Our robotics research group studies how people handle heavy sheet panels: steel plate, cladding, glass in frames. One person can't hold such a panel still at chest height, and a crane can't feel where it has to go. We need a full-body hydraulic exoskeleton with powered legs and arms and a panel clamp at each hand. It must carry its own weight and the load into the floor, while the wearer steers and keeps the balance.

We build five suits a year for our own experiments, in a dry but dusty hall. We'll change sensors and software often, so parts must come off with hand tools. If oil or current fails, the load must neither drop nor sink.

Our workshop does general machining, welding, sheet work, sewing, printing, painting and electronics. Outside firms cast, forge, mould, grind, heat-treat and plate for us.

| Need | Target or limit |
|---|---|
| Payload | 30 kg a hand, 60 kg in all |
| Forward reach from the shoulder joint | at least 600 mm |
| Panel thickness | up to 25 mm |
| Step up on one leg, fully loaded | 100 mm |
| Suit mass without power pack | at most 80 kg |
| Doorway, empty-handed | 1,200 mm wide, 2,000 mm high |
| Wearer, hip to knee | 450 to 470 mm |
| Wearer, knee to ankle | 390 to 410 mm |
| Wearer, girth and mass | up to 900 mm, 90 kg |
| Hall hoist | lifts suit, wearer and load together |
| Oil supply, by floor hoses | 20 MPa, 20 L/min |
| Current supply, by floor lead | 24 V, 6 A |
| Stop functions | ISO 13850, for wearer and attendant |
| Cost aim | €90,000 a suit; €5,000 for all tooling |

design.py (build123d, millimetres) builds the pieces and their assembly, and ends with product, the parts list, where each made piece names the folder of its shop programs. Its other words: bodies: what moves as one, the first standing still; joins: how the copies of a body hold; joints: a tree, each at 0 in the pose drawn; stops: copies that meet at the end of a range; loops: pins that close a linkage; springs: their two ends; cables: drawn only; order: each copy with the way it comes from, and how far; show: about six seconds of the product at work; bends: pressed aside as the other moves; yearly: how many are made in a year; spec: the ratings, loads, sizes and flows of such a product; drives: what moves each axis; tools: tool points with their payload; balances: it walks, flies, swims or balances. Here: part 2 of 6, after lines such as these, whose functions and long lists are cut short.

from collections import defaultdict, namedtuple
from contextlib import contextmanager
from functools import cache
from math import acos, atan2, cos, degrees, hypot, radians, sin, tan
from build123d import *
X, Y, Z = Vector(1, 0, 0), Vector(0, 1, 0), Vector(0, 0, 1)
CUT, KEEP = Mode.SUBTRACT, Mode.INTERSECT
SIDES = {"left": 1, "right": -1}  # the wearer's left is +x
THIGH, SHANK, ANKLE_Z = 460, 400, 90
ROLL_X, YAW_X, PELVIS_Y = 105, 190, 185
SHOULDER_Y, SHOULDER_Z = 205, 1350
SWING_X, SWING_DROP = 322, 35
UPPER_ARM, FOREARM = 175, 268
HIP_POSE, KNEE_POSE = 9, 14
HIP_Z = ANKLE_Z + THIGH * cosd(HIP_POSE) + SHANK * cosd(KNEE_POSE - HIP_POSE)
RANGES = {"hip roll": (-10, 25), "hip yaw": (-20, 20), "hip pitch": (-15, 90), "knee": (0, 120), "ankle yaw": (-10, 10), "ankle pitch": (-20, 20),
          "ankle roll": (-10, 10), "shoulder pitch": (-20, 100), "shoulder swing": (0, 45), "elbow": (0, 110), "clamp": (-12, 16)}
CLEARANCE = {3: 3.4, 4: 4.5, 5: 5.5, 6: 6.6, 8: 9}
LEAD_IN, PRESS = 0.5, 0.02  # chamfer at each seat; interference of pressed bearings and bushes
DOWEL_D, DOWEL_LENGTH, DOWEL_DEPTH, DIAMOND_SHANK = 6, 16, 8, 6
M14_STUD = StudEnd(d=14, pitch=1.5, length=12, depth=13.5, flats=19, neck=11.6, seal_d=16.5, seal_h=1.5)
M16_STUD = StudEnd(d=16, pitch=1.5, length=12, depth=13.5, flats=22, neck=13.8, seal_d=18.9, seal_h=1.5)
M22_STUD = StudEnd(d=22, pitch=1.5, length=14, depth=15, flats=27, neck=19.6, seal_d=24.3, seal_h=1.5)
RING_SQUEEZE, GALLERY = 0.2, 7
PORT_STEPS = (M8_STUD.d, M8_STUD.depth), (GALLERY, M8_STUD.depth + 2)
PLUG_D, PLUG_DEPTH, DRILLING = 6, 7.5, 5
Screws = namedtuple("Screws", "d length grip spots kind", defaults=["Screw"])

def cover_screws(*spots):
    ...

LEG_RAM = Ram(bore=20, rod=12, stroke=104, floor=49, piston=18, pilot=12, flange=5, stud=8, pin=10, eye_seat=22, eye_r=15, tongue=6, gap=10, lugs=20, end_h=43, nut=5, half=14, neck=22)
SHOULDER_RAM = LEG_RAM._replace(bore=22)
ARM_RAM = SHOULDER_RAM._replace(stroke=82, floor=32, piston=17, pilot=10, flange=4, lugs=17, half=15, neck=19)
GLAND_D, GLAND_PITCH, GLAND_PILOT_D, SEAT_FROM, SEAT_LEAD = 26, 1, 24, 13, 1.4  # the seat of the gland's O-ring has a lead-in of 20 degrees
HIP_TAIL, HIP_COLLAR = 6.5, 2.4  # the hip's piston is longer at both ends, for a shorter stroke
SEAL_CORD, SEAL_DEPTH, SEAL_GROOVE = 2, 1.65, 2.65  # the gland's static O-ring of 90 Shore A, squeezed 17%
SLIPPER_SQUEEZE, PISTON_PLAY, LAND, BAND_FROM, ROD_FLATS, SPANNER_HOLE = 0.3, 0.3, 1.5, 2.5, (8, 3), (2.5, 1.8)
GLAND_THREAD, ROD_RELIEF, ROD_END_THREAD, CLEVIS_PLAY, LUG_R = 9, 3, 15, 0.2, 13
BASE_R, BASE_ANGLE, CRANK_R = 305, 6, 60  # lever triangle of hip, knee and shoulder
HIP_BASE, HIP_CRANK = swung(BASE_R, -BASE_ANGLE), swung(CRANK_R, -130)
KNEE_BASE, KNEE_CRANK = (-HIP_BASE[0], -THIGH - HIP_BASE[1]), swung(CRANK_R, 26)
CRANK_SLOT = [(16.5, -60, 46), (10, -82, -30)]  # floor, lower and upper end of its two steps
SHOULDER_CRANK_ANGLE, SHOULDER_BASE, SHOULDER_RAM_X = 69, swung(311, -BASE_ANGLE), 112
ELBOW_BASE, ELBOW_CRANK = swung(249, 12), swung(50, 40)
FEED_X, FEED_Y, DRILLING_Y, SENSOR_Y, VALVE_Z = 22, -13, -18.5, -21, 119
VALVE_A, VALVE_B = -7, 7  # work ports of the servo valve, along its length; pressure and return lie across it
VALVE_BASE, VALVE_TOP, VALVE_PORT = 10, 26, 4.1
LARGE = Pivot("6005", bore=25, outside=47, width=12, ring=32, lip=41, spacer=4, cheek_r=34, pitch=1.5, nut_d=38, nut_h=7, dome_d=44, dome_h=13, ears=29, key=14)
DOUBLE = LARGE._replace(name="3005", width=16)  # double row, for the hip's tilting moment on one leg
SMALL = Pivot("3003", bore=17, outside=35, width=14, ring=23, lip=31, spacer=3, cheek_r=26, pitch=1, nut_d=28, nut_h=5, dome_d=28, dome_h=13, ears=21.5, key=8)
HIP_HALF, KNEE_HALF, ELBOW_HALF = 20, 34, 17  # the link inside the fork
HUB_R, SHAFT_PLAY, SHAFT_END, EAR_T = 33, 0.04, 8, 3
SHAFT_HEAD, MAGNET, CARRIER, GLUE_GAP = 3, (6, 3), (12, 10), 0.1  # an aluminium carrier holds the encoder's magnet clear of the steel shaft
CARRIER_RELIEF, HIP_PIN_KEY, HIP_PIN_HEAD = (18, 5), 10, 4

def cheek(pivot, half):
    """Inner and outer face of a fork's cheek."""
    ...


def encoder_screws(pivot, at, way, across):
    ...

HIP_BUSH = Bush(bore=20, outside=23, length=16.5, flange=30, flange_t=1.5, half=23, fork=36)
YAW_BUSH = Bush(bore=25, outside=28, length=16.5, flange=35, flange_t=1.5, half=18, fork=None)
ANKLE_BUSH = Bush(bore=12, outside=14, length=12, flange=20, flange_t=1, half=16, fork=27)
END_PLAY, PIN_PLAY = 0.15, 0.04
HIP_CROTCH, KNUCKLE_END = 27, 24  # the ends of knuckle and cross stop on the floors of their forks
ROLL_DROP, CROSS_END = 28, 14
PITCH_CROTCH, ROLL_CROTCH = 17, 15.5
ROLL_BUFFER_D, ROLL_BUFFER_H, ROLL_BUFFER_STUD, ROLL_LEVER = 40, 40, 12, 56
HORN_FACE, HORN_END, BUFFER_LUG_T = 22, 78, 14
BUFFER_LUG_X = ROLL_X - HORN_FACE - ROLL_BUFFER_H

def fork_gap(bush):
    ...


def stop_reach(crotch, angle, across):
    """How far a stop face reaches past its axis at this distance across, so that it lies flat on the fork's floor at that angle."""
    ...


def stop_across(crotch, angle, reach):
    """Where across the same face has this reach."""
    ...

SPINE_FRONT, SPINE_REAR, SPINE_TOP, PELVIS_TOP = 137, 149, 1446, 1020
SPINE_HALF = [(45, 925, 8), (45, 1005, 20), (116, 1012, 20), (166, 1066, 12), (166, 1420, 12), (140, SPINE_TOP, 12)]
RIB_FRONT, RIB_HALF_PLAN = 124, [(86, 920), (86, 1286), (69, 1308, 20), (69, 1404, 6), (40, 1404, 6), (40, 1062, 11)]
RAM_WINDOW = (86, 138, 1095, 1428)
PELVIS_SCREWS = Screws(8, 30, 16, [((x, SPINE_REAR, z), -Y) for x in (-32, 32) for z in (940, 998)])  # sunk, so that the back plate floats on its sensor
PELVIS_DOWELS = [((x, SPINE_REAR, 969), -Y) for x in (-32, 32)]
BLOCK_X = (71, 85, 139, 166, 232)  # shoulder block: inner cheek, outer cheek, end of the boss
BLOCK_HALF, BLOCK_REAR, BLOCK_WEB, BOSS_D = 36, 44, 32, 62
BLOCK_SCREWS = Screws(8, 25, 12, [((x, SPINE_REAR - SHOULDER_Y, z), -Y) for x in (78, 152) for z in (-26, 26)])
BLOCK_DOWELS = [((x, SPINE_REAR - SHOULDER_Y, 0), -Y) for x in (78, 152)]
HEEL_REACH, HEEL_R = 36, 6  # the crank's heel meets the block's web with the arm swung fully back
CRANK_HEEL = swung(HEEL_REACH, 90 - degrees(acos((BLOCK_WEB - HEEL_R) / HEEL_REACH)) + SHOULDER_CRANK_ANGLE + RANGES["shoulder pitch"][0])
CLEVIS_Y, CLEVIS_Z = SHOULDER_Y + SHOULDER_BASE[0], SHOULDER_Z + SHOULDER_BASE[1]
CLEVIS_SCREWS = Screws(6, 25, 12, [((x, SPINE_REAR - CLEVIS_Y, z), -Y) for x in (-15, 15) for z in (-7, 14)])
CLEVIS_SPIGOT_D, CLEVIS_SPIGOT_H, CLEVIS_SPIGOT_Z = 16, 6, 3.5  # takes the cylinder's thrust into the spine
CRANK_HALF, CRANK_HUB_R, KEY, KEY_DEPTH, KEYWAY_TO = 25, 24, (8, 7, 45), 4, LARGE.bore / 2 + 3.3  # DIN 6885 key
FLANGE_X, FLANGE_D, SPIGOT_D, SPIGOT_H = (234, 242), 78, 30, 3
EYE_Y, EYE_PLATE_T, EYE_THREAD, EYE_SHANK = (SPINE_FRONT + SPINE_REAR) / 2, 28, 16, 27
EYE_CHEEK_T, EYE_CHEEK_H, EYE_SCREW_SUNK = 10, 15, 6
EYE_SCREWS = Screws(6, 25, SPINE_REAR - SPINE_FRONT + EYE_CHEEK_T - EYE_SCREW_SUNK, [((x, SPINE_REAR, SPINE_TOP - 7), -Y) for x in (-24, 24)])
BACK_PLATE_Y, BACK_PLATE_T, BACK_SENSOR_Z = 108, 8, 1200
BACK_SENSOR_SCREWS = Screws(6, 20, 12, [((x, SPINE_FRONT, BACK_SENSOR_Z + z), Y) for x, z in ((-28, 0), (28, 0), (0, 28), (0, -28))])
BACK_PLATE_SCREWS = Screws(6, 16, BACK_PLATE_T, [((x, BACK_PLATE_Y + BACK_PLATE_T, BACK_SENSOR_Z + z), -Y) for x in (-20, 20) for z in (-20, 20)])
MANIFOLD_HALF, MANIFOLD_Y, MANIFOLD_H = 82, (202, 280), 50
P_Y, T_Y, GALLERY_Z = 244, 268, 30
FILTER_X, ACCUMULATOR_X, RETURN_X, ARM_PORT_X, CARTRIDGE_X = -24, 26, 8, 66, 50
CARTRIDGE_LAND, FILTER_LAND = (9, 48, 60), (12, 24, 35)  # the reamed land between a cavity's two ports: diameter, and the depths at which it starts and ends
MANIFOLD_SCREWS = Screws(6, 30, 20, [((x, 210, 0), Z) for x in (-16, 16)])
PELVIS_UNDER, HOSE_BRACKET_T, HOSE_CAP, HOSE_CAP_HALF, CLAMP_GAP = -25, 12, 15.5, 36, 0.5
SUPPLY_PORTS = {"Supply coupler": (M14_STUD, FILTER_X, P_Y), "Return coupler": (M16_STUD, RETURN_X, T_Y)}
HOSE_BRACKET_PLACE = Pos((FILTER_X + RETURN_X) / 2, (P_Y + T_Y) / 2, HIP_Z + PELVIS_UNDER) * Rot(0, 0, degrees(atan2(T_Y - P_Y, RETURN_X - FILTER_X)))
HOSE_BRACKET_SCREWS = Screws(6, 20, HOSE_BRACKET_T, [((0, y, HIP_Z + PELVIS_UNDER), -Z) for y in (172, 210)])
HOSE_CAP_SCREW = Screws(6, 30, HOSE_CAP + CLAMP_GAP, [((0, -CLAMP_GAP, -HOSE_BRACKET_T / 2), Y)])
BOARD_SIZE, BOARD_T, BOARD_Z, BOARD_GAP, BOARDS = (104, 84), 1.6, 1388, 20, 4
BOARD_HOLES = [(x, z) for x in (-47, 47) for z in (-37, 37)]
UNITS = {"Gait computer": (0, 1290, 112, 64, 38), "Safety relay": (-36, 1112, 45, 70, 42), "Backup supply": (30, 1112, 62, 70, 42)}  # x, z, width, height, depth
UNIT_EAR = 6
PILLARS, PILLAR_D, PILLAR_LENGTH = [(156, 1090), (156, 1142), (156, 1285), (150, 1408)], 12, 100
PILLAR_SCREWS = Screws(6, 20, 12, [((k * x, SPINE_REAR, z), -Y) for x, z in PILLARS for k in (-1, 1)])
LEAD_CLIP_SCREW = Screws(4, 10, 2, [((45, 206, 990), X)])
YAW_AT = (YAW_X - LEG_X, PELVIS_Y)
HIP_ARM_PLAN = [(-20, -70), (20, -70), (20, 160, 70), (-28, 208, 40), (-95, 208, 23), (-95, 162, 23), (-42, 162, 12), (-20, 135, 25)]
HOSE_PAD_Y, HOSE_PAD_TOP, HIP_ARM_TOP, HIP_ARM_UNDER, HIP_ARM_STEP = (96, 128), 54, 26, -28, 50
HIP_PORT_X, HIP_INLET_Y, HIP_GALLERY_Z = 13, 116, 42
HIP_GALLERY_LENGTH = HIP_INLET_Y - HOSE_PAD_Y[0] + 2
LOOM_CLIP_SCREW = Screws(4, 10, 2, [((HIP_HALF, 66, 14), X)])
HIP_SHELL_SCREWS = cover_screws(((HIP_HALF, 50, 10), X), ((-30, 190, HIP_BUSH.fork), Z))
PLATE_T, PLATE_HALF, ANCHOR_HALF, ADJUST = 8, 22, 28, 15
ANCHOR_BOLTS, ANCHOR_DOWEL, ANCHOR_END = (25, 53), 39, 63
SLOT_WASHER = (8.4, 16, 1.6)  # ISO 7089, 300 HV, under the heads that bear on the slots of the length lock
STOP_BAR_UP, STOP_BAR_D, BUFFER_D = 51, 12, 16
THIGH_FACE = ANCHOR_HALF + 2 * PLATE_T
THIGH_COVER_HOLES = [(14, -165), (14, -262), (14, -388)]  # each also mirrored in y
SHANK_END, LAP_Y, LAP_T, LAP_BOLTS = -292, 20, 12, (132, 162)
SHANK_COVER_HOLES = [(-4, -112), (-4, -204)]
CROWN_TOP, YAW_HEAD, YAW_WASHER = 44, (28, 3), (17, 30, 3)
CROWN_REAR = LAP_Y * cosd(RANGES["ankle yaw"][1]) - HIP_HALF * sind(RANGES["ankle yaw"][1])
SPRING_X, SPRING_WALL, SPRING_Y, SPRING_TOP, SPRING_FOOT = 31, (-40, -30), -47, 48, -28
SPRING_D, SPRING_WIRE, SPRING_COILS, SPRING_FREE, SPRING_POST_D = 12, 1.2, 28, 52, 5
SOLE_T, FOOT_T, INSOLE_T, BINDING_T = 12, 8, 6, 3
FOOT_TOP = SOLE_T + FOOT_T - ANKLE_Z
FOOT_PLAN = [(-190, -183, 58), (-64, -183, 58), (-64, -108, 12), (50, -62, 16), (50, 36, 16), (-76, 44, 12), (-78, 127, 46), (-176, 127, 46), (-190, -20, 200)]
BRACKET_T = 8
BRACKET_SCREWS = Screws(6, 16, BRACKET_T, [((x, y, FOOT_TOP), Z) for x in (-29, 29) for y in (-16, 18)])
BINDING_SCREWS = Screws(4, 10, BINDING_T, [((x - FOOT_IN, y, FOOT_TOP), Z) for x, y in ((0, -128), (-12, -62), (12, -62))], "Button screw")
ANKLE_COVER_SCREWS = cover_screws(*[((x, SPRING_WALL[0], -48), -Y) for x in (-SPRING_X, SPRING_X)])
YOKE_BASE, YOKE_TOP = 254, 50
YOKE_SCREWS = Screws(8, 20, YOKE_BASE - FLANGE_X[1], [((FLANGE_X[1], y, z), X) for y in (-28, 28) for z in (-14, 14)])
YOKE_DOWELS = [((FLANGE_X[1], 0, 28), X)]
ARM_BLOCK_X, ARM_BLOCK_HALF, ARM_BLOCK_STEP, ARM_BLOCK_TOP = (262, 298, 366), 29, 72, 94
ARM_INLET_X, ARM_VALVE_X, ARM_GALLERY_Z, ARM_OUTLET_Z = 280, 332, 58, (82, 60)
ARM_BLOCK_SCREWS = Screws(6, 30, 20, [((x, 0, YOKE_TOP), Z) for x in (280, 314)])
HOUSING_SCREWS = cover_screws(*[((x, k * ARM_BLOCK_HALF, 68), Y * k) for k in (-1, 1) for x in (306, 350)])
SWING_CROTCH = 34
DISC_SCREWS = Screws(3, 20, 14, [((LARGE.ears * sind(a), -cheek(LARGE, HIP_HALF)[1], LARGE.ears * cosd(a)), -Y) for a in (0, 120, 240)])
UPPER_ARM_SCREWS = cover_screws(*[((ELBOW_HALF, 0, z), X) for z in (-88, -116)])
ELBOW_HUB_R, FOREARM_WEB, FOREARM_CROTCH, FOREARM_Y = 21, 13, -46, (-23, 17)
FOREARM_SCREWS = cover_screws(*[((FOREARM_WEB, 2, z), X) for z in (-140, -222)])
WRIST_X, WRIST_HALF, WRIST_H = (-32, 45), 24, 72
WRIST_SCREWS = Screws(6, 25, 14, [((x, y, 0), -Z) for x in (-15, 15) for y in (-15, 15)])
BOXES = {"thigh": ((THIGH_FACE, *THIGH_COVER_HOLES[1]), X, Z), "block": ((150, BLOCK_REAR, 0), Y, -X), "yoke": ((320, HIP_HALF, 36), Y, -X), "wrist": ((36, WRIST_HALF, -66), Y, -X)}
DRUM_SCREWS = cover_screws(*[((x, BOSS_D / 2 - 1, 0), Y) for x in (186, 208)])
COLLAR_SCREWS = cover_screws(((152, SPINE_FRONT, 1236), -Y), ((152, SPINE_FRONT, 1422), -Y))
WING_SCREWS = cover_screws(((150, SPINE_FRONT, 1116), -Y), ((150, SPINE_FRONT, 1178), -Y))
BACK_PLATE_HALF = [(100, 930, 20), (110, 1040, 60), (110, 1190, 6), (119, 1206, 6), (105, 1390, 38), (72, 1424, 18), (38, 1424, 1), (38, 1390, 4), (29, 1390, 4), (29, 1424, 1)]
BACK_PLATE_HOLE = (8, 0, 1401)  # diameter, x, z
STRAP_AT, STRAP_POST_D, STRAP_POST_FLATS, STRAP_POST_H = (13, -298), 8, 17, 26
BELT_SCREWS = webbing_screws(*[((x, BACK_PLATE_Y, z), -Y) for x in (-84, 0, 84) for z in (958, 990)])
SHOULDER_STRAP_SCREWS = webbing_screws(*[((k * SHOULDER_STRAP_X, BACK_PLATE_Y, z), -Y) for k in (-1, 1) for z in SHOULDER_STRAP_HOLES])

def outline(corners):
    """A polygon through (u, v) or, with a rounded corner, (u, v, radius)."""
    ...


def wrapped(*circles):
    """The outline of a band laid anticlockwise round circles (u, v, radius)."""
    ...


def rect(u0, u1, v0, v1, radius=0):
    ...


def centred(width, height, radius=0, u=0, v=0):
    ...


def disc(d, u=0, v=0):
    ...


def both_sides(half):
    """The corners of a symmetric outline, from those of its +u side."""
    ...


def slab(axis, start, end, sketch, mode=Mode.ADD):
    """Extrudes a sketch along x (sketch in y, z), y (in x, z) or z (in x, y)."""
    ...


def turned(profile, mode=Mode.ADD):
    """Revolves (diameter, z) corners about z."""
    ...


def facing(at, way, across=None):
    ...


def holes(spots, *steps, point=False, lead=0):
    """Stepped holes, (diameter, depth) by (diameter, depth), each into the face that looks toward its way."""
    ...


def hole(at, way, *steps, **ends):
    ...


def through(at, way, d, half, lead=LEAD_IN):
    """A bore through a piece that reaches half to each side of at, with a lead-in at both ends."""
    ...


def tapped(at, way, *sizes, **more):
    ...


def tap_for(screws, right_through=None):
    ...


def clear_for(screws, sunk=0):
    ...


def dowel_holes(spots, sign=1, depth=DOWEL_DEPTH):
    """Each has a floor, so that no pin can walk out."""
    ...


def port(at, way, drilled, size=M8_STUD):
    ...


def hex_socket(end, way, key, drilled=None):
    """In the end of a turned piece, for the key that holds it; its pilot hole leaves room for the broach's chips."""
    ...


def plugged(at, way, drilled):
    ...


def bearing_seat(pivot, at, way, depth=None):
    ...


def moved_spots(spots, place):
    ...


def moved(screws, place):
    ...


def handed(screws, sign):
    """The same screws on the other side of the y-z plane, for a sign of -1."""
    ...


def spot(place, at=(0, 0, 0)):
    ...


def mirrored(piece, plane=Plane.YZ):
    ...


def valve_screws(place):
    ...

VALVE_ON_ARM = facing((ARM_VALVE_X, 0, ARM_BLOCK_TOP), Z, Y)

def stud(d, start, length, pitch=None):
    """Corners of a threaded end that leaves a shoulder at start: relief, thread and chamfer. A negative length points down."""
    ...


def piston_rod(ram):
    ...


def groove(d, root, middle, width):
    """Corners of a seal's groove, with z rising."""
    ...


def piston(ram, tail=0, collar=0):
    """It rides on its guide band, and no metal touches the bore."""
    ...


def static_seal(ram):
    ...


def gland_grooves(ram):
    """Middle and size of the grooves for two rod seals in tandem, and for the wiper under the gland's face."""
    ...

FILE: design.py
def gland(ram):
    d, bore, rim, end = GLAND_PILOT_D - 0.05, ram.rod + 0.06, GLAND_D + 4, -2 * ram.pilot
    grooves = [corner for z, (depth, width) in gland_grooves(ram) for corner in groove(bore, ram.rod + 2 * depth, z, width)]
    with BuildPart() as part:
        turned([(bore, end), (d - 1, end), (d, end + LEAD_IN), *groove(d, GLAND_PILOT_D - 2 * SEAL_DEPTH, static_seal(ram), SEAL_GROOVE), (d, -GLAND_THREAD),
                *stud(GLAND_D, 0, -GLAND_THREAD, GLAND_PITCH)[::-1], (rim, 0), (rim, ram.flange - LEAD_IN), (rim - 1, ram.flange), (bore, ram.flange), *grooves[::-1]])
        holes([((side * (rim / 2 - 3), 0, ram.flange), Z) for side in (-1, 1)], SPANNER_HOLE, point=True)  # for a pin spanner
    return part.part


CLIPS = {10: (8, 16, 1), 12: (9, 18.5, 1.1)}  # DIN 6799 by pin: groove, outside, thickness


def clevis_pin(size, half):
    d, (root, _, clip) = size - PIN_PLAY, CLIPS[size]
    seat, end = -half - 0.2, -half - 3.5
    with BuildPart() as part:
        turned([(0, end), (d - 1, end), (d, end + LEAD_IN), (d, seat - clip - 0.05), (root, seat - clip - 0.05), (root, seat), (d, seat), (d, half), (size + 4, half),
                (size + 4, half + 2), (size + 3, half + 2.5), (0, half + 2.5)])
    return part.part


def make_piston_rod():
    return piston_rod(LEG_RAM)


def make_elbow_piston_rod():
    return piston_rod(ARM_RAM)


def make_knee_piston():
    return piston(LEG_RAM)


def make_hip_piston():
    return piston(LEG_RAM, HIP_TAIL, HIP_COLLAR)


def make_shoulder_piston():
    return piston(SHOULDER_RAM)


def make_elbow_piston():
    return piston(ARM_RAM)


def make_gland():
    return gland(LEG_RAM)


def make_elbow_gland():
    return gland(ARM_RAM)


def make_clevis_pin():
    return clevis_pin(LEG_RAM.pin, LEG_RAM.lugs)


def make_elbow_clevis_pin():
    return clevis_pin(ARM_RAM.pin, ARM_RAM.lugs)


# ================================================================ shafts
def make_magnet_carrier():
    d, length = CARRIER
    with BuildPart() as part:
        turned([(0, -length), (d - 1, -length), (d, LEAD_IN - length), (d, -LEAD_IN), (d - 1, 0), (0, 0)])
        hole((0, 0, 0), Z, (MAGNET[0] + GLUE_GAP, MAGNET[1]))
    return part.part


def pivot_shaft(pivot, half):
    """Head and magnet carrier toward +z, lock nut toward -z; drilled hollow from the nut's end, where a key holds it."""
    face, head = cheek(pivot, half)[1], pivot.ring - 1
    with BuildPart() as part:
        turned([(0, -face - SHAFT_END), *stud(pivot.bore, 2 - face, -SHAFT_END - 2, pivot.pitch)[::-1], (pivot.bore, 2 - face), (pivot.bore, face), (head, face),
                (head, face + SHAFT_HEAD), (0, face + SHAFT_HEAD)])
        hole((0, 0, face + SHAFT_END), Z, (CARRIER[0] + GLUE_GAP, CARRIER[1]))
        hex_socket(-face - SHAFT_END, -1, pivot.key, 2 * face - 4)
    return part.part


def make_hip_shaft():
    return pivot_shaft(DOUBLE, HIP_HALF)


def make_pivot_shaft():
    return pivot_shaft(LARGE, HIP_HALF)


def make_knee_shaft():
    return pivot_shaft(LARGE, KNEE_HALF)


def make_elbow_shaft():
    return pivot_shaft(SMALL, ELBOW_HALF)


def ring(bore, outside, length):
    with BuildPart() as part:
        turned([(bore, 0), (outside, 0), (outside, length), (bore, length)])
    return part.part


def make_spacer():
    return ring(LARGE.bore + 0.2, LARGE.ring - 0.5, LARGE.spacer)


def make_elbow_spacer():
    return ring(SMALL.bore + 0.2, SMALL.ring - 0.2, SMALL.spacer)


def make_shoulder_sleeve():
    return ring(LARGE.bore + 0.2, LARGE.ring - 0.5, BLOCK_X[4] - LARGE.width - SHOULDER_RAM_X - CRANK_HALF)


def make_shoulder_shaft():
    """Along z, measured from the suit's middle."""
    inner, outer, end = BLOCK_X[0], BLOCK_X[4], FLANGE_X[1] + SPIGOT_H
    with BuildPart() as part:
        turned([(0, inner - SHAFT_END), *stud(LARGE.bore, inner + 2, -SHAFT_END - 2, LARGE.pitch)[::-1], (LARGE.bore, inner + 2), (LARGE.bore, outer), (LARGE.ring - 1, outer),
                (LARGE.ring - 1, FLANGE_X[0]), (FLANGE_D, FLANGE_X[0]), (FLANGE_D, FLANGE_X[1]), (SPIGOT_D - PIN_PLAY, FLANGE_X[1]), (SPIGOT_D - PIN_PLAY, end - LEAD_IN), (SPIGOT_D - 1, end), (0, end)])
        hole((0, 0, inner - SHAFT_END), -Z, CARRIER_RELIEF, (CARRIER[0] + GLUE_GAP, CARRIER[1]))
        extrude(KEY_IN_SHAFT * centred(KEY[0], KEY[2], KEY[0] / 2), amount=KEY[1], mode=CUT)
        tap_for(moved(YOKE_SCREWS, SHAFT_IN_YOKE.inverse()), right_through=FLANGE_X[1] - FLANGE_X[0])
        holes(moved_spots(YOKE_DOWELS, SHAFT_IN_YOKE.inverse()), (DOWEL_D, DIAMOND_SHANK + 0.4), (DOWEL_D - 0.2, FLANGE_X[1] - FLANGE_X[0]))
    return part.part


SHAFT_IN_YOKE = facing((0, 0, 0), X, Y)
KEY_IN_SHAFT = facing((0, LARGE.bore / 2 - KEY_DEPTH, SHOULDER_RAM_X), Y, X)


def make_hip_pin():
    d, face = HIP_BUSH.bore - PIN_PLAY, HIP_BUSH.fork
    top = face + HIP_PIN_HEAD
    with BuildPart() as part:
        turned([(0, -face - 7), *stud(SMALL.bore, 1.5 - face, -8.5, SMALL.pitch)[::-1], (d - 1, 1.5 - face), (d, 2 - face), (d, face), (27, face), (27, top - LEAD_IN), (26, top), (0, top)])
        hex_socket(top, 1, HIP_PIN_KEY, 66)
    return part.part


def make_ankle_pin():
    return clevis_pin(ANKLE_BUSH.bore, ANKLE_BUSH.fork)


def make_ankle_yaw_pin():
    """Pressed up through the fork's crown, and plain where it bends; the thread above only keeps the foot on."""
    (head, head_h), seat, journal = YAW_HEAD, YAW_BUSH.bore + PRESS, YAW_BUSH.bore - PIN_PLAY
    shoulder, end = CROWN_TOP + 2 * fork_gap(YAW_BUSH), YAW_WASHER[2] + SMALL.nut_h + 1
    with BuildPart() as part:
        turned([(0, PITCH_CROTCH), (head, PITCH_CROTCH), (head, PITCH_CROTCH + head_h), (seat, PITCH_CROTCH + head_h), (seat, CROWN_TOP - 1), (journal, CROWN_TOP),
                (journal, shoulder - LEAD_IN), (journal - 1, shoulder), *stud(SMALL.bore, shoulder, end, SMALL.pitch), (0, shoulder + end)])
    return part.part


STOP_BAR_SCREWS = Screws(6, 20, PLATE_T, [((0, 0, k * (ANCHOR_HALF + PLATE_T)), Z * k) for k in (-1, 1)])


def make_knee_stop_bar():
    half = ANCHOR_HALF + PLATE_T
    with BuildPart() as part:
        turned([(0, -half), (STOP_BAR_D - 1, -half), (STOP_BAR_D, LEAD_IN - half), (STOP_BAR_D, half - LEAD_IN), (STOP_BAR_D - 1, half), (0, half)])
        tap_for(STOP_BAR_SCREWS)
    return part.part


# ================================================================ back frame
def block_place(sign):
    return Pos(0, SHOULDER_Y, SHOULDER_Z) * Rot(0, 90 - 90 * sign, 0)


def unit_screws(name):
    x, z, _, height, _ = UNITS[name]
    return Screws(4, 10, 3, [((x, SPINE_REAR, z + k * (height / 2 + UNIT_EAR)), Y) for k in (-1, 1)])


def box_screw(name):
    return Screws(4, 10, 3, [BOXES[name][:2]])


def make_spine():
    """Two ribs on its front run from above the shoulder blocks down into the thick neck, and carry the arms' moment."""
    thickness = SPINE_REAR - SPINE_FRONT
    with BuildPart() as part:
        slab("y", SPINE_FRONT, SPINE_REAR, outline(both_sides(SPINE_HALF)))
        slab("y", RIB_FRONT, SPINE_FRONT, outline(both_sides(SPINE_HALF)) & outline(both_sides(RIB_HALF_PLAN)))
        for width, height, z in ((68, 62, BOARD_Z), (68, 52, 1290), (68, 58, 1112), (60, 26, 1040), (36, 56, 970)):  # lightening windows
            slab("y", RIB_FRONT, SPINE_REAR, centred(width, height, 11, 0, z), CUT)
        clear_for(PELVIS_SCREWS, sunk=SPINE_REAR - RIB_FRONT - PELVIS_SCREWS.grip)
        for screws in (BACK_SENSOR_SCREWS, PILLAR_SCREWS):
            clear_for(screws)
        dowels = list(PELVIS_DOWELS)
        for sign in SIDES.values():
            slab("y", SPINE_FRONT, SPINE_REAR, rect(sign * RAM_WINDOW[0], sign * RAM_WINDOW[1], *RAM_WINDOW[2:], 11), CUT)
            clear_for(moved(BLOCK_SCREWS, block_place(sign)))
            clear_for(moved(CLEVIS_SCREWS, Pos(sign * SHOULDER_RAM_X, CLEVIS_Y, CLEVIS_Z)))
            hole((sign * SHOULDER_RAM_X, SPINE_REAR, CLEVIS_Z + CLEVIS_SPIGOT_Z), Y, (CLEVIS_SPIGOT_D, thickness), lead=LEAD_IN)
            dowels += moved_spots(BLOCK_DOWELS, block_place(sign))
            for screws in (COLLAR_SCREWS, WING_SCREWS):
                tap_for(handed(screws, sign), right_through=thickness)
        dowel_holes(dowels, -1)
        for x, z in BOARD_HOLES:
            tapped((x, SPINE_REAR, BOARD_Z + z), Y, 3, 7)
        for name in UNITS:
            tap_for(unit_screws(name), right_through=thickness)
        clear_for(EYE_SCREWS)
    return part.part


def make_pelvis():
    """About the middle of the line between the two roll axes. Two lugs under it carry the roll buffers."""
    end, top, gap = ROLL_X + HIP_BUSH.half, PELVIS_TOP - HIP_Z, fork_gap(HIP_BUSH)
    here = Pos(0, -PELVIS_Y, -HIP_Z)
    lug = [(BUFFER_LUG_X - BUFFER_LUG_T, PELVIS_UNDER, 10.5), (BUFFER_LUG_X - BUFFER_LUG_T, -HORN_END, 6), (BUFFER_LUG_X, -HORN_END), (BUFFER_LUG_X, PELVIS_UNDER, 10.5)]
    with BuildPart() as part:
        slab("y", -HIP_BUSH.fork, HIP_BUSH.fork, outline(both_sides([*lug, (end, PELVIS_UNDER, 22), (end, 25, 22), (45, 25, 16), (45, top, 4)])))
        slab("y", -HIP_BUSH.fork, HIP_BUSH.fork, rect(-22, 22, -15, 52, 11), CUT)
        for sign in SIDES.values():
            slab("z", -30, 30, rect(sign * (ROLL_X - HIP_CROTCH), sign * (end + 1), -gap, gap), CUT)
            through((sign * ROLL_X, 0, 0), Y, HIP_BUSH.bore, HIP_BUSH.fork)
            slab("y", -HIP_BUSH.fork, HIP_BUSH.fork, disc(24, sign * 57, 0), CUT)
            hole((sign * BUFFER_LUG_X, 0, -ROLL_LEVER), X * sign, (8, BUFFER_LUG_T))
        tap_for(moved(HOSE_BRACKET_SCREWS, here), right_through=10)
        tap_for(moved(PELVIS_SCREWS, here))
        tap_for(moved(LEAD_CLIP_SCREW, here))
        dowel_holes(moved_spots(PELVIS_DOWELS, here))
        tap_for(moved(MANIFOLD_SCREWS, here * Pos(0, 0, PELVIS_TOP)))
    return part.part


def make_shoulder_block():
    inner, inner_face, outer_face, outer, end = BLOCK_X
    foot = SPINE_REAR - SHOULDER_Y
    with BuildPart() as part:
        slab("x", inner, outer, outline([(foot, -BLOCK_HALF), (BLOCK_REAR, -BLOCK_HALF, 14), (BLOCK_REAR, BLOCK_HALF, 14), (foot, BLOCK_HALF)]))
        slab("x", outer, end, disc(BOSS_D))
        slab("x", outer, end, rect(BOSS_D / 2 - 1, BOSS_D, -20, 20), CUT)  # flat for the drum cover's posts
        slab("z", -BLOCK_HALF, BLOCK_HALF, rect(inner_face, outer_face, foot - 20, BLOCK_WEB), CUT)
        bearing_seat(LARGE, (inner, 0, 0), -X)
        bearing_seat(LARGE, (end, 0, 0), X, end - outer_face)
        tap_for(BLOCK_SCREWS)
        dowel_holes(BLOCK_DOWELS)
        tap_for(encoder_screws(LARGE, (inner, 0, 0), -X, Y))
        tap_for(DRUM_SCREWS, right_through=12)
        tap_for(box_screw("block"))
    return part.part


def crank_slot():
    gap = LEG_RAM.gap + CLEVIS_PLAY
    for floor, low, high in CRANK_SLOT:
        slab("y", floor, CRANK_R, rect(-gap, gap, low, high, 6.5), CUT)


def make_shoulder_crank():
    """The same crank as at the knee, on a keyed hub with a heel."""
    with BuildPart() as part:
        slab("x", -LEG_RAM.lugs, LEG_RAM.lugs, wrapped((0, 0, CRANK_HUB_R), (*KNEE_CRANK, LUG_R), (*CRANK_HEEL, HEEL_R)))
        slab("x", -CRANK_HALF, CRANK_HALF, disc(2 * CRANK_HUB_R - 6))
        crank_slot()
        through((0, 0, 0), X, LARGE.bore + SHAFT_PLAY, CRANK_HALF)
        slab("x", -CRANK_HALF, CRANK_HALF, Rot(0, 0, SHOULDER_CRANK_ANGLE) * rect(-KEY[0] / 2, KEY[0] / 2, 0, KEYWAY_TO), CUT)
        through((0, *KNEE_CRANK), X, LEG_RAM.pin, LEG_RAM.lugs)
    return part.part


def make_shoulder_clevis():
    foot, gap = SPINE_REAR - CLEVIS_Y, LEG_RAM.gap + CLEVIS_PLAY
    with BuildPart() as part:
        slab("x", -LEG_RAM.lugs, LEG_RAM.lugs, wrapped((0, 0, LUG_R), (-4, 18, 2), (foot, 20, 0), (foot, -LUG_R, 0)))
        slab("y", foot - CLEVIS_SPIGOT_H, foot, disc(CLEVIS_SPIGOT_D - PIN_PLAY, 0, CLEVIS_SPIGOT_Z))
        slab("x", -gap, gap, rect(-18, 20, -20, 30), CUT)
        through((0, 0, 0), X, LEG_RAM.pin, LEG_RAM.lugs)
        tap_for(CLEVIS_SCREWS)
    return part.part


def make_cover_pillar():
    with BuildPart() as part:
        turned([(0, 0), (PILLAR_D - 1, 0), (PILLAR_D, LEAD_IN), (PILLAR_D, PILLAR_LENGTH - LEAD_IN), (PILLAR_D - 1, PILLAR_LENGTH), (0, PILLAR_LENGTH)])
        tap_for(PILLAR_SCREWS._replace(spots=[((0, 0, 0), -Z)]))
        tap_for(cover_screws(((0, 0, PILLAR_LENGTH), Z)))
    return part.part


def make_eye_plate():
    """Straddles the spine, so that the eye stands in the spine's own plane and its screws lie crosswise."""
    half, screws = (SPINE_REAR - SPINE_FRONT) / 2, moved(EYE_SCREWS, Pos(0, -EYE_Y, -SPINE_TOP))
    with BuildPart() as part:
        slab("z", 0, EYE_PLATE_T, rect(-33, 33, -18, 18, 3))
        slab("z", -EYE_CHEEK_H, 0, rect(-33, 33, -half - EYE_CHEEK_T, half + EYE_CHEEK_T, 3))
        slab("z", -EYE_CHEEK_H, 0, rect(-34, 34, -half - PIN_PLAY / 2, half + PIN_PLAY / 2), CUT)
        tapped((0, 0, EYE_PLATE_T), Z, EYE_THREAD, EYE_PLATE_T)
        clear_for(screws, sunk=EYE_SCREW_SUNK)
        tap_for(screws, right_through=EYE_CHEEK_T)
    return part.part


def cavity(at, way, size, land, drilled=0):
    """For a screw-in unit with two ports: thread, the chamber of its side port, and a lead-in to the land in which its nose seals."""
    (d, start, end), core = land, size.d - size.pitch
    hole(at, way, (size.d, size.depth), (core, start))
    hole(Vector(at) - way * start, way, (d, end - start), *[(d - 0.2, drilled - start)] * bool(drilled), point=True, lead=(core - d) / 2)


def make_main_manifold():
    """Oil comes up into the filter's nose and leaves its side into the pressure gallery; relief and dump valve bridge that to the return gallery."""
    front, rear = MANIFOLD_Y
    with BuildPart() as part:
        slab("z", 0, MANIFOLD_H, rect(-MANIFOLD_HALF, MANIFOLD_HALF, front, rear, 3))
        for sign in SIDES.values():
            for y in (P_Y, T_Y):
                port((sign * MANIFOLD_HALF, y, GALLERY_Z), X * sign, MANIFOLD_HALF + 2)
                hole((sign * ARM_PORT_X, y, MANIFOLD_H), Z, *PORT_STEPS, (DRILLING, MANIFOLD_H - GALLERY_Z), point=True)
            cavity((sign * CARTRIDGE_X, front, GALLERY_Z), -Y, M14_STUD, CARTRIDGE_LAND, T_Y - front)
        cavity((FILTER_X, P_Y, MANIFOLD_H), Z, M22_STUD, FILTER_LAND)
        port((FILTER_X, P_Y, 0), -Z, MANIFOLD_H - FILTER_LAND[2] + 1, M14_STUD)
        port((ACCUMULATOR_X, P_Y, MANIFOLD_H), Z, MANIFOLD_H - GALLERY_Z + 1, M14_STUD)
        port((RETURN_X, T_Y, 0), -Z, GALLERY_Z + 1, M16_STUD)
        clear_for(MANIFOLD_SCREWS, sunk=MANIFOLD_H - MANIFOLD_SCREWS.grip)
    return part.part


def hose_seats():
    for size, x, y in SUPPLY_PORTS.values():
        at = spot(HOSE_BRACKET_PLACE.inverse(), (x, y, 0))
        slab("z", -HOSE_BRACKET_T, 0, disc(size.flats - 1, at.X, at.Y), CUT)


def make_hose_bracket():
    """About the middle between the two hose ends, which lie along x."""
    screws = moved(HOSE_BRACKET_SCREWS, HOSE_BRACKET_PLACE.inverse())
    tongue = [(*tuple(spot(HOSE_BRACKET_PLACE.inverse(), (x, y, 0)))[:2], 8) for x, y in ((-15, 224), (-15, 160), (15, 160), (15, 224), (30, 262))]
    with BuildPart() as part:
        slab("z", -HOSE_BRACKET_T, 0, outline([(HOSE_CAP_HALF, -CLAMP_GAP), (-HOSE_CAP_HALF, -CLAMP_GAP), (-HOSE_CAP_HALF, -13, 4), *tongue]))
        hose_seats()
        clear_for(screws)
        tap_for(HOSE_CAP_SCREW)
    return part.part


def make_hose_cap():
    with BuildPart() as part:
        slab("z", -HOSE_BRACKET_T, 0, outline(both_sides([(HOSE_CAP_HALF, CLAMP_GAP), (HOSE_CAP_HALF, HOSE_CAP, 6)])))
        hose_seats()
        clear_for(HOSE_CAP_SCREW)
    return part.part


def make_back_plate():
    front, rear = BACK_PLATE_Y, BACK_PLATE_Y + BACK_PLATE_T
    with BuildPart() as part:
        slab("y", front, rear, outline(both_sides(BACK_PLATE_HALF)) - disc(*BACK_PLATE_HOLE))
        clear_for(BACK_PLATE_SCREWS)
        for screws in (BELT_SCREWS, SHOULDER_STRAP_SCREWS):
            tap_for(screws, right_through=BACK_PLATE_T)
        for x in (-44, 44):
            for z in (1048, 1284):  # lightening windows
                slab("y", front, rear, centred(52, 52, 16, x, z), CUT)
    return part.part


# ================================================================ legs
def make_hip_knuckle():
    """Roll axis along y at the origin, yaw axis upright further out. Two flats stop the roll, the outer corners the yaw."""
    half, span = HIP_BUSH.half, YAW_X - ROLL_X
    inward, outward = RANGES["hip roll"]
    end = span + stop_reach(HIP_CROTCH, RANGES["hip yaw"][1], half)
    flats = [(-stop_reach(HIP_CROTCH, outward, half), half), (-KNUCKLE_END, stop_across(HIP_CROTCH, outward, KNUCKLE_END)),
             *[(-reach, -stop_across(HIP_CROTCH, inward, reach)) for reach in (KNUCKLE_END, HORN_FACE)]]
    with BuildPart() as part:
        slab("y", -half, half, outline([*flats, (-HORN_FACE, -HORN_END), (10 - HORN_FACE, -HORN_END, 6), (12, -half, 12), (end, -half), (end, half)]))
        slab("y", -half, half, disc(24, span / 2, 0), CUT)
        through((0, 0, 0), Y, HIP_BUSH.outside - PRESS, half)
        through((span, 0, 0), Z, HIP_BUSH.outside - PRESS, half)
    return part.part


@cache
def make_left_hip_arm():
    """From the yaw fork round the wearer's side to the hub and crank of the hip. Pressure and return run through its top."""
    fork, gap, slot = HIP_BUSH.fork, fork_gap(HIP_BUSH), LEG_RAM.gap + CLEVIS_PLAY
    pad_front, pad_rear = HOSE_PAD_Y
    with BuildPart() as part:
        slab("x", -100, HIP_HALF, outline([(0, -HUB_R), (HIP_ARM_STEP, -HUB_R), (HIP_ARM_STEP, HIP_ARM_UNDER), (pad_rear, HIP_ARM_UNDER), (pad_rear, -fork), (210, -fork), (210, fork), (pad_rear, fork),
                                           (pad_rear, HOSE_PAD_TOP), (pad_front, HOSE_PAD_TOP), (pad_front, HIP_ARM_TOP), (24, HIP_ARM_TOP, 12), (0, HUB_R + 1)]))
        slab("x", -HIP_HALF, HIP_HALF, wrapped((0, 0, HUB_R), (*HIP_CRANK, LUG_R)))
        slab("z", -fork, HOSE_PAD_TOP, outline(HIP_ARM_PLAN), KEEP)
        slab("y", 130, 220, rect(-110, YAW_AT[0] + HIP_CROTCH, -gap, gap), CUT)
        slab("z", -fork, HOSE_PAD_TOP, rect(-slot, slot, -100, -19, 9), CUT)
        slab("x", -12, HIP_HALF, rect(78, 126, -15, 13, 11), CUT)
        slab("z", -26, fork, wrapped((-2, 146, 11), (-19, 170, 11)), CUT)
        through((0, 0, 0), X, LARGE.bore + SHAFT_PLAY, HIP_HALF)
        through((0, *HIP_CRANK), X, LEG_RAM.pin, HIP_HALF)
        through((*YAW_AT, 0), Z, HIP_BUSH.bore, fork)
        for x in (-HIP_PORT_X, HIP_PORT_X):
            port((x, pad_front, HIP_GALLERY_Z), -Y, HIP_GALLERY_LENGTH)
            hole((x, HIP_INLET_Y, HOSE_PAD_TOP), Z, PORT_STEPS[0], (GALLERY, HOSE_PAD_TOP - HIP_GALLERY_Z + 3), point=True)
        tap_for(HIP_SHELL_SCREWS)
        tap_for(LOOM_CLIP_SCREW)
    return part.part


def make_right_hip_arm():
    return mirrored(make_left_hip_arm())


def length_lock(x0, fixed, sliding, way):
    """Screw holes and a dowel hole for the anchor that belongs to this plate, and a slot for the other one."""
    x1 = x0 + PLATE_T
    for z in ANCHOR_BOLTS:
        hole((x1, 0, fixed + way * z), X, (CLEARANCE[8], PLATE_T))
    hole((x1, 0, fixed + way * ANCHOR_DOWEL), X, (DOWEL_D, PLATE_T))
    slab("x", x0, x1, wrapped((0, sliding - way * (ANCHOR_BOLTS[0] - ADJUST), CLEARANCE[8] / 2), (0, sliding - way * (ANCHOR_BOLTS[1] + ADJUST), CLEARANCE[8] / 2)), CUT)


def make_upper_thigh_plate():
    (inner, outer), face = cheek(DOUBLE, HIP_HALF), ANCHOR_HALF + PLATE_T
    with BuildPart() as part:
        slab("x", ANCHOR_HALF, face, wrapped((0, 0, DOUBLE.cheek_r), (0, -70, PLATE_HALF - 1)))
        slab("x", ANCHOR_HALF, face, rect(-PLATE_HALF, PLATE_HALF, HIP_BASE[1] - ANCHOR_END - 2, 0, 12))
        slab("x", inner, face, wrapped((0, 0, DOUBLE.cheek_r), (4, -66, 12)))
        slab("x", face, outer, disc(2 * DOUBLE.cheek_r))
        slab("x", ANCHOR_HALF, face, rect(-9, 9, -295, -170, 9), CUT)
        bearing_seat(DOUBLE, (outer, 0, 0), X)
        tap_for(encoder_screws(DOUBLE, (outer, 0, 0), X, Y))
        length_lock(ANCHOR_HALF, HIP_BASE[1], KNEE_BASE[1], -1)
    return part.part


def make_lower_thigh_plate():
    """About the knee axis."""
    inner, outer = cheek(LARGE, KNEE_HALF)
    with BuildPart() as part:
        slab("x", inner, THIGH_FACE, wrapped((0, 0, LARGE.cheek_r), (0, 70, PLATE_HALF - 1)))
        slab("x", inner, THIGH_FACE, rect(-PLATE_HALF, PLATE_HALF, 0, THIGH + KNEE_BASE[1] + ANCHOR_END + 2, 12))
        slab("x", inner, outer, disc(2 * LARGE.cheek_r))
        slab("x", inner, THIGH_FACE, rect(-8.5, 8.5, 170, 286, 8.5), CUT)
        bearing_seat(LARGE, (outer, 0, 0), X)
        tap_for(encoder_screws(LARGE, (outer, 0, 0), X, Y))
        length_lock(inner, THIGH + KNEE_BASE[1], THIGH + HIP_BASE[1], 1)
        hole((THIGH_FACE, 0, STOP_BAR_UP), X, (CLEARANCE[6], PLATE_T))
        tap_for(cover_screws(*[((THIGH_FACE, k * y, THIGH + z), X) for y, z in THIGH_COVER_HOLES for k in (-1, 1)]), right_through=PLATE_T)
        holes([((THIGH_FACE, k * STRAP_AT[0], THIGH + STRAP_AT[1]), X) for k in (-1, 1)], (STRAP_POST_D, PLATE_T))
    return part.part


ANCHOR_SCREWS = Screws(8, 30, 2 * PLATE_T, [((k * ANCHOR_HALF, 0, z), X * k) for k in (-1, 1) for z in ANCHOR_BOLTS])
SLOT_SCREWS = ANCHOR_SCREWS._replace(grip=ANCHOR_SCREWS.grip + SLOT_WASHER[2])


def make_cylinder_anchor():
    """Cross member of the thigh, nut of its length lock and clevis of a barrel."""
    pin, gap = KNEE_BASE[0], LEG_RAM.gap + CLEVIS_PLAY
    with BuildPart() as part:
        slab("x", -ANCHOR_HALF, ANCHOR_HALF, wrapped((pin, 0, LUG_R), (6, ANCHOR_END - 4, 4), (-5, ANCHOR_END - 4, 4), (-5, 16, 4)))
        for sign in (-1, 1):
            slab("x", sign * LEG_RAM.lugs, sign * ANCHOR_HALF, rect(-20, 60, -20, 14), CUT)
        slab("x", -gap, gap, rect(-20, 60, -20, LEG_RAM.eye_r + 2), CUT)
        through((0, pin, 0), X, LEG_RAM.pin, LEG_RAM.lugs)
        tap_for(ANCHOR_SCREWS)
        dowel_holes([((k * ANCHOR_HALF, 0, ANCHOR_DOWEL), X * k) for k in (-1, 1)])
    return part.part


def shank_cover_screws(sign):
    return cover_screws(*[((sign * HIP_HALF, y, z), X * sign) for y, z in SHANK_COVER_HOLES])


LAP_SCREWS = Screws(8, 25, LAP_T, [((0, LAP_Y, z), Y) for z in LAP_BOLTS])


def make_shank_link():
    """Knee hub with its crank, and a nose that meets the thigh's buffer when the leg is straight."""
    with BuildPart() as part:
        slab("x", -KNEE_HALF, KNEE_HALF, disc(2 * HUB_R))
        slab("x", -HIP_HALF, HIP_HALF, wrapped((0, 0, HUB_R), (0, -100, LAP_Y - 1), (*KNEE_CRANK, LUG_R)))
        slab("x", -HIP_HALF, HIP_HALF, rect(-LAP_Y, LAP_Y, SHANK_END, 0, 4))
        slab("x", -HIP_HALF, HIP_HALF, wrapped((0, 0, HUB_R), (-BUFFER_D / 2 - 3, STOP_BAR_UP + 2, 3)))
        slab("x", -HIP_HALF, HIP_HALF, rect(-BUFFER_D / 2, 40, HUB_R, 70), CUT)
        slab("x", -HIP_HALF, HIP_HALF, rect(0, 40, 0, 70) - disc(2 * HUB_R), CUT)
        crank_slot()
        slab("x", -HIP_HALF, HIP_HALF, rect(-11, 11, -192, -124, 11), CUT)
        through((0, 0, 0), X, LARGE.bore + SHAFT_PLAY, KNEE_HALF)
        through((0, *KNEE_CRANK), X, LEG_RAM.pin, HIP_HALF)
        tap_for(LAP_SCREWS._replace(spots=[((0, LAP_Y, z - SHANK), Y) for z in range(LAP_BOLTS[0] - ADJUST, LAP_BOLTS[1] + 2 * ADJUST, ADJUST)]))
        for sign in (-1, 1):
            tap_for(shank_cover_screws(sign))
    return part.part


def make_ankle_post():
    """Lapped on the shank at one of three heights. Its tail reaches down behind the fork and stops the yaw."""
    middle = CROWN_TOP + fork_gap(YAW_BUSH)
    with BuildPart() as part:
        slab("x", -HIP_HALF, HIP_HALF, rect(LAP_Y, LAP_Y + LAP_T, CROWN_TOP - 12, LAP_BOLTS[1] + 12))
        slab("x", -HIP_HALF, HIP_HALF, rect(-LAP_Y, LAP_Y, middle - YAW_BUSH.half, middle + YAW_BUSH.half))
        through((0, 0, middle), Z, YAW_BUSH.outside - PRESS, YAW_BUSH.half)
        clear_for(LAP_SCREWS)
    return part.part


def make_ankle_fork():
    fork, gap = ANKLE_BUSH.fork, fork_gap(ANKLE_BUSH)
    with BuildPart() as part:
        slab("x", -fork, fork, outline([(-CROWN_REAR, -CROSS_END, 13), (CROWN_REAR, -CROSS_END, 13), (CROWN_REAR, CROWN_TOP), (SPRING_WALL[0], CROWN_TOP), (SPRING_WALL[0], 24), (-CROWN_REAR, 24, 7)]))
        slab("x", -SPRING_X - 7, SPRING_X + 7, rect(*SPRING_WALL, 24, SPRING_TOP + 7))
        slab("x", -gap, gap, rect(-50, 30, -30, PITCH_CROTCH), CUT)
        through((0, 0, 0), X, ANKLE_BUSH.bore, fork)
        hole((0, 0, PITCH_CROTCH), -Z, (YAW_HEAD[0] + 0.4, YAW_HEAD[1]))
        hole((0, 0, PITCH_CROTCH + YAW_HEAD[1]), -Z, (YAW_BUSH.bore, CROWN_TOP), lead=LEAD_IN)
        for x in (-SPRING_X, SPRING_X):
            hole((x, SPRING_WALL[0], SPRING_TOP), -Y, (SPRING_POST_D, 10))
    return part.part


def make_ankle_cross():
    """Flats on its top stop the pitch, and flats under it the roll."""
    half, low = ANKLE_BUSH.half, -ROLL_DROP - CROSS_END
    flat = lambda crotch, angle: [(half, stop_reach(crotch, angle, half)), (stop_across(crotch, angle, CROSS_END), CROSS_END)]
    under = [(x, -ROLL_DROP - reach) for x, reach in flat(ROLL_CROTCH, RANGES["ankle roll"][1])[::-1]]
    with BuildPart() as part:
        slab("x", -half, half, outline(both_sides([(half, low), *flat(PITCH_CROTCH, RANGES["ankle pitch"][1])])))
        slab("y", -half, half, outline(both_sides([*under, (half, CROSS_END)])), KEEP)
        through((0, 0, 0), X, ANKLE_BUSH.outside - PRESS, half)
        through((0, 0, -ROLL_DROP), Y, ANKLE_BUSH.outside - PRESS, half)
    return part.part

def make_ankle_bracket():
    fork, gap = ANKLE_BUSH.fork, fork_gap(ANKLE_BUSH)
    with BuildPart() as part:
        slab("z", FOOT_TOP, FOOT_TOP + BRACKET_T, rect(-SPRING_X - 7, SPRING_X + 7, SPRING_WALL[0], fork))
        slab("y", -fork, fork, outline(both_sides([(16, FOOT_TOP), (16, 12 - ROLL_DROP, 14)])))
        slab("y", -gap, gap, rect(-20, 20, -ROLL_DROP - ROLL_CROTCH, 0), CUT)
        for k in (-1, 1):
            slab("y", *SPRING_WALL, rect(k * (SPRING_X - 5), k * (SPRING_X + 7), FOOT_TOP, SPRING_FOOT + 7))
            hole((k * SPRING_X, SPRING_WALL[0], SPRING_FOOT), -Y, (SPRING_POST_D, 10))
        through((0, 0, -ROLL_DROP), Y, ANKLE_BUSH.bore, fork)
        clear_for(BRACKET_SCREWS)
        tap_for(ANKLE_COVER_SCREWS, right_through=10)
    return part.part


def make_foot_plate():
    """All holes go through, so that the plate is turned over for the other foot."""
    with BuildPart() as part:
        slab("z", -FOOT_T / 2, FOOT_T / 2, outline(FOOT_PLAN))
        for screws in (BRACKET_SCREWS, BINDING_SCREWS):
            tap_for(moved(screws, Pos(0, 0, FOOT_T / 2 - FOOT_TOP)), right_through=FOOT_T)
    return part.part


def make_sole():
    with BuildPart() as part:
        slab("z", -SOLE_T / 2, SOLE_T / 2, outline(FOOT_PLAN))
        for at, _ in BRACKET_SCREWS.spots:  # room for the screws' tips
            slab("z", -SOLE_T / 2, SOLE_T / 2, disc(12, *at[:2]), CUT)
    return part.part


def spring_ends():
    """Middles of the lower and the upper spring post, seen from the foot."""
    return Vector(0, SPRING_Y, SPRING_FOOT), spot(Rot(KNEE_POSE - HIP_POSE, 0, 0), (0, SPRING_Y, SPRING_TOP))


SPRING_LENGTH = (spring_ends()[1] - spring_ends()[0]).length - SPRING_POST_D


def make_ankle_spring():
    return ring(SPRING_D - 2 * SPRING_WIRE, SPRING_D, SPRING_LENGTH)


# ================================================================ arms
def make_shoulder_yoke():
    """The two lower corners of its tongue stop the swing."""
    near = SWING_CROTCH * tan(radians(RANGES["shoulder swing"][1] / 2))
    with BuildPart() as part:
        slab("x", FLANGE_X[1], YOKE_BASE, rect(-38, 38, -36, YOKE_TOP))
        slab("y", -HIP_HALF, HIP_HALF, outline([(FLANGE_X[1], -36), (YOKE_BASE + 12, -36, 20), (SWING_X - near, -SWING_DROP - SWING_CROTCH), (SWING_X + SWING_CROTCH, -SWING_DROP - near),
                                                (SWING_X + 4, YOKE_TOP), (FLANGE_X[1], YOKE_TOP)]))
        slab("y", -HIP_HALF, HIP_HALF, wrapped((276, -12, 11), (292, -14, 11), (314, 5, 11), (310, 20, 11), (276, 20, 11)), CUT)
        through((SWING_X, 0, -SWING_DROP), Y, LARGE.bore + SHAFT_PLAY, HIP_HALF)
        hole((FLANGE_X[1], 0, 0), -X, (SPIGOT_D, SPIGOT_H + 1), lead=LEAD_IN)
        clear_for(YOKE_SCREWS)
        dowel_holes(YOKE_DOWELS, -1, DOWEL_LENGTH - DIAMOND_SHANK)
        for screws in (ARM_BLOCK_SCREWS, box_screw("yoke"), moved(box_screw("yoke"), Pos(0, 0, 2 * BOXES["yoke"][0][2]) * Rot(180, 0, 0))):
            tap_for(screws)
    return part.part


def make_arm_manifold():
    inner, step, outer = ARM_BLOCK_X
    with BuildPart() as part:
        slab("y", -ARM_BLOCK_HALF, ARM_BLOCK_HALF, outline([(inner, YOKE_TOP), (outer, YOKE_TOP), (outer, ARM_BLOCK_TOP), (step, ARM_BLOCK_TOP), (step, ARM_BLOCK_STEP), (inner, ARM_BLOCK_STEP)]))
        for y in (-FEED_X, FEED_X):
            port((ARM_INLET_X, y, ARM_BLOCK_STEP), Z, ARM_BLOCK_STEP - ARM_GALLERY_Z)
            plugged((inner, y, ARM_GALLERY_Z), -X, ARM_VALVE_X - inner + 3)
            hole((ARM_VALVE_X, y, ARM_BLOCK_TOP), Z, (VALVE_PORT, ARM_BLOCK_TOP - ARM_GALLERY_Z), point=True)
        for along, z in zip((VALVE_A, VALVE_B), ARM_OUTLET_Z):
            port((outer, 0, z), X, outer - ARM_VALVE_X + along + 2)
            hole((ARM_VALVE_X - along, 0, ARM_BLOCK_TOP), Z, (VALVE_PORT, ARM_BLOCK_TOP - z), point=True)
        tap_for(valve_screws(VALVE_ON_ARM))
        clear_for(ARM_BLOCK_SCREWS, sunk=ARM_BLOCK_TOP - YOKE_TOP - ARM_BLOCK_SCREWS.grip)
        tap_for(HOUSING_SCREWS)
    return part.part


def make_upper_arm():
    inner, outer = cheek(LARGE, HIP_HALF)
    r, gap, crank = LARGE.cheek_r, ARM_RAM.gap + CLEVIS_PLAY, (ELBOW_CRANK[0], ELBOW_CRANK[1] - UPPER_ARM)
    with BuildPart() as part:
        slab("y", -outer, outer, outline(both_sides([(ELBOW_HALF, -UPPER_ARM), (ELBOW_HALF, -68, 20), (r, -36, 20), (r, r, r)])))
        slab("x", -r, r, outline(both_sides([(ELBOW_HUB_R, -UPPER_ARM), (ELBOW_HUB_R, -128, 40), (outer, -52, 20), (outer, r)])), KEEP)
        slab("x", -ELBOW_HALF, ELBOW_HALF, wrapped((0, -UPPER_ARM, ELBOW_HUB_R), (*crank, 12), (10, -120, 10)))
        slab("x", -r, r, rect(-inner, inner, -SWING_CROTCH, r), CUT)
        slab("x", -gap, gap, rect(-30, 60, -UPPER_ARM - 60, -UPPER_ARM - 12.5), CUT)
        slab("x", -r, r, centred(44, 24, 12, 0, -62), CUT)
        for k in (-1, 1):
            bearing_seat(LARGE, (0, k * outer, 0), Y * k)
            tap_for(moved(DISC_SCREWS, Rot(0, 0, 90 + 90 * k)))
            tap_for(handed(UPPER_ARM_SCREWS, k))
        tap_for(encoder_screws(LARGE, (0, -outer, 0), -Y, X))
        through((0, 0, -UPPER_ARM), X, SMALL.bore + SHAFT_PLAY, ELBOW_HALF)
        through((0, *crank), X, ARM_RAM.pin, ELBOW_HALF)
    return part.part


def make_forearm():
    """A fork at the elbow, a T-section whose rib shows between the shells, and the barrel's clevis by the wrist."""
    inner, outer = cheek(SMALL, ELBOW_HALF)
    r, gap, end = SMALL.cheek_r, ARM_RAM.gap + CLEVIS_PLAY, 24 - FOREARM
    (pin_y, pin_z), (front, rear) = ELBOW_BASE, FOREARM_Y
    with BuildPart() as part:
        slab("x", -outer, outer, outline([(front, -FOREARM), (WRIST_HALF, -FOREARM), (pin_y + LUG_R, pin_z - LUG_R, 12), (pin_y + LUG_R, pin_z + LUG_R, 12), (rear, pin_z + LUG_R, 12),
                                          (rear, -32, 30), (r, -8, 20), (r, r, r), (-r, r, r), (-r, -12, 40), (front, -40, 40)]))
        for k in (-1, 1):
            slab("x", k * 21, k * outer, rect(-30, 70, -FOREARM, -58), CUT)
            slab("x", k * ARM_RAM.lugs, k * outer, outline([(-30, end), (WRIST_HALF, end), (WRIST_HALF, -FOREARM), (70, -FOREARM), (70, -58), (-30, -58)]), CUT)
            slab("x", k * FOREARM_WEB, k * outer, outline([(-30, end), (20, end, 11), (20, pin_z + 30), (70, pin_z + 30), (70, -58), (-30, -58)]), CUT)
            slab("x", k * 6, k * outer, rect(-40, -8, end, -58, 6.5), CUT)
            bearing_seat(SMALL, (k * outer, 0, 0), X * k)
            tap_for(handed(FOREARM_SCREWS, k))
            tap_for(encoder_screws(SMALL, (k * outer, 0, 0), X * k, Y))
        slab("x", -inner, inner, rect(-30, 30, FOREARM_CROTCH, 30), CUT)
        slab("x", -gap, gap, rect(32, 70, -FOREARM, -150), CUT)
        through((0, pin_y, pin_z), X, ARM_RAM.pin, ARM_RAM.lugs)
        tap_for(moved(WRIST_SCREWS, Pos(0, 0, -FOREARM)))
    return part.part


def make_elbow_cap():
    with BuildPart() as part:
        slab("z", 0, EAR_T, wrapped((SMALL.ears, 0, 4), (0, 0, 16.5), (-SMALL.ears, 0, 4), (0, 0, 16.5)))
        slab("z", 0, 13, disc(32))
        hole((0, 0, 0), -Z, (SMALL.nut_d + 1, SHAFT_END + 2))
        clear_for(encoder_screws(SMALL, (0, 0, 0), Z, X))
    return part.part
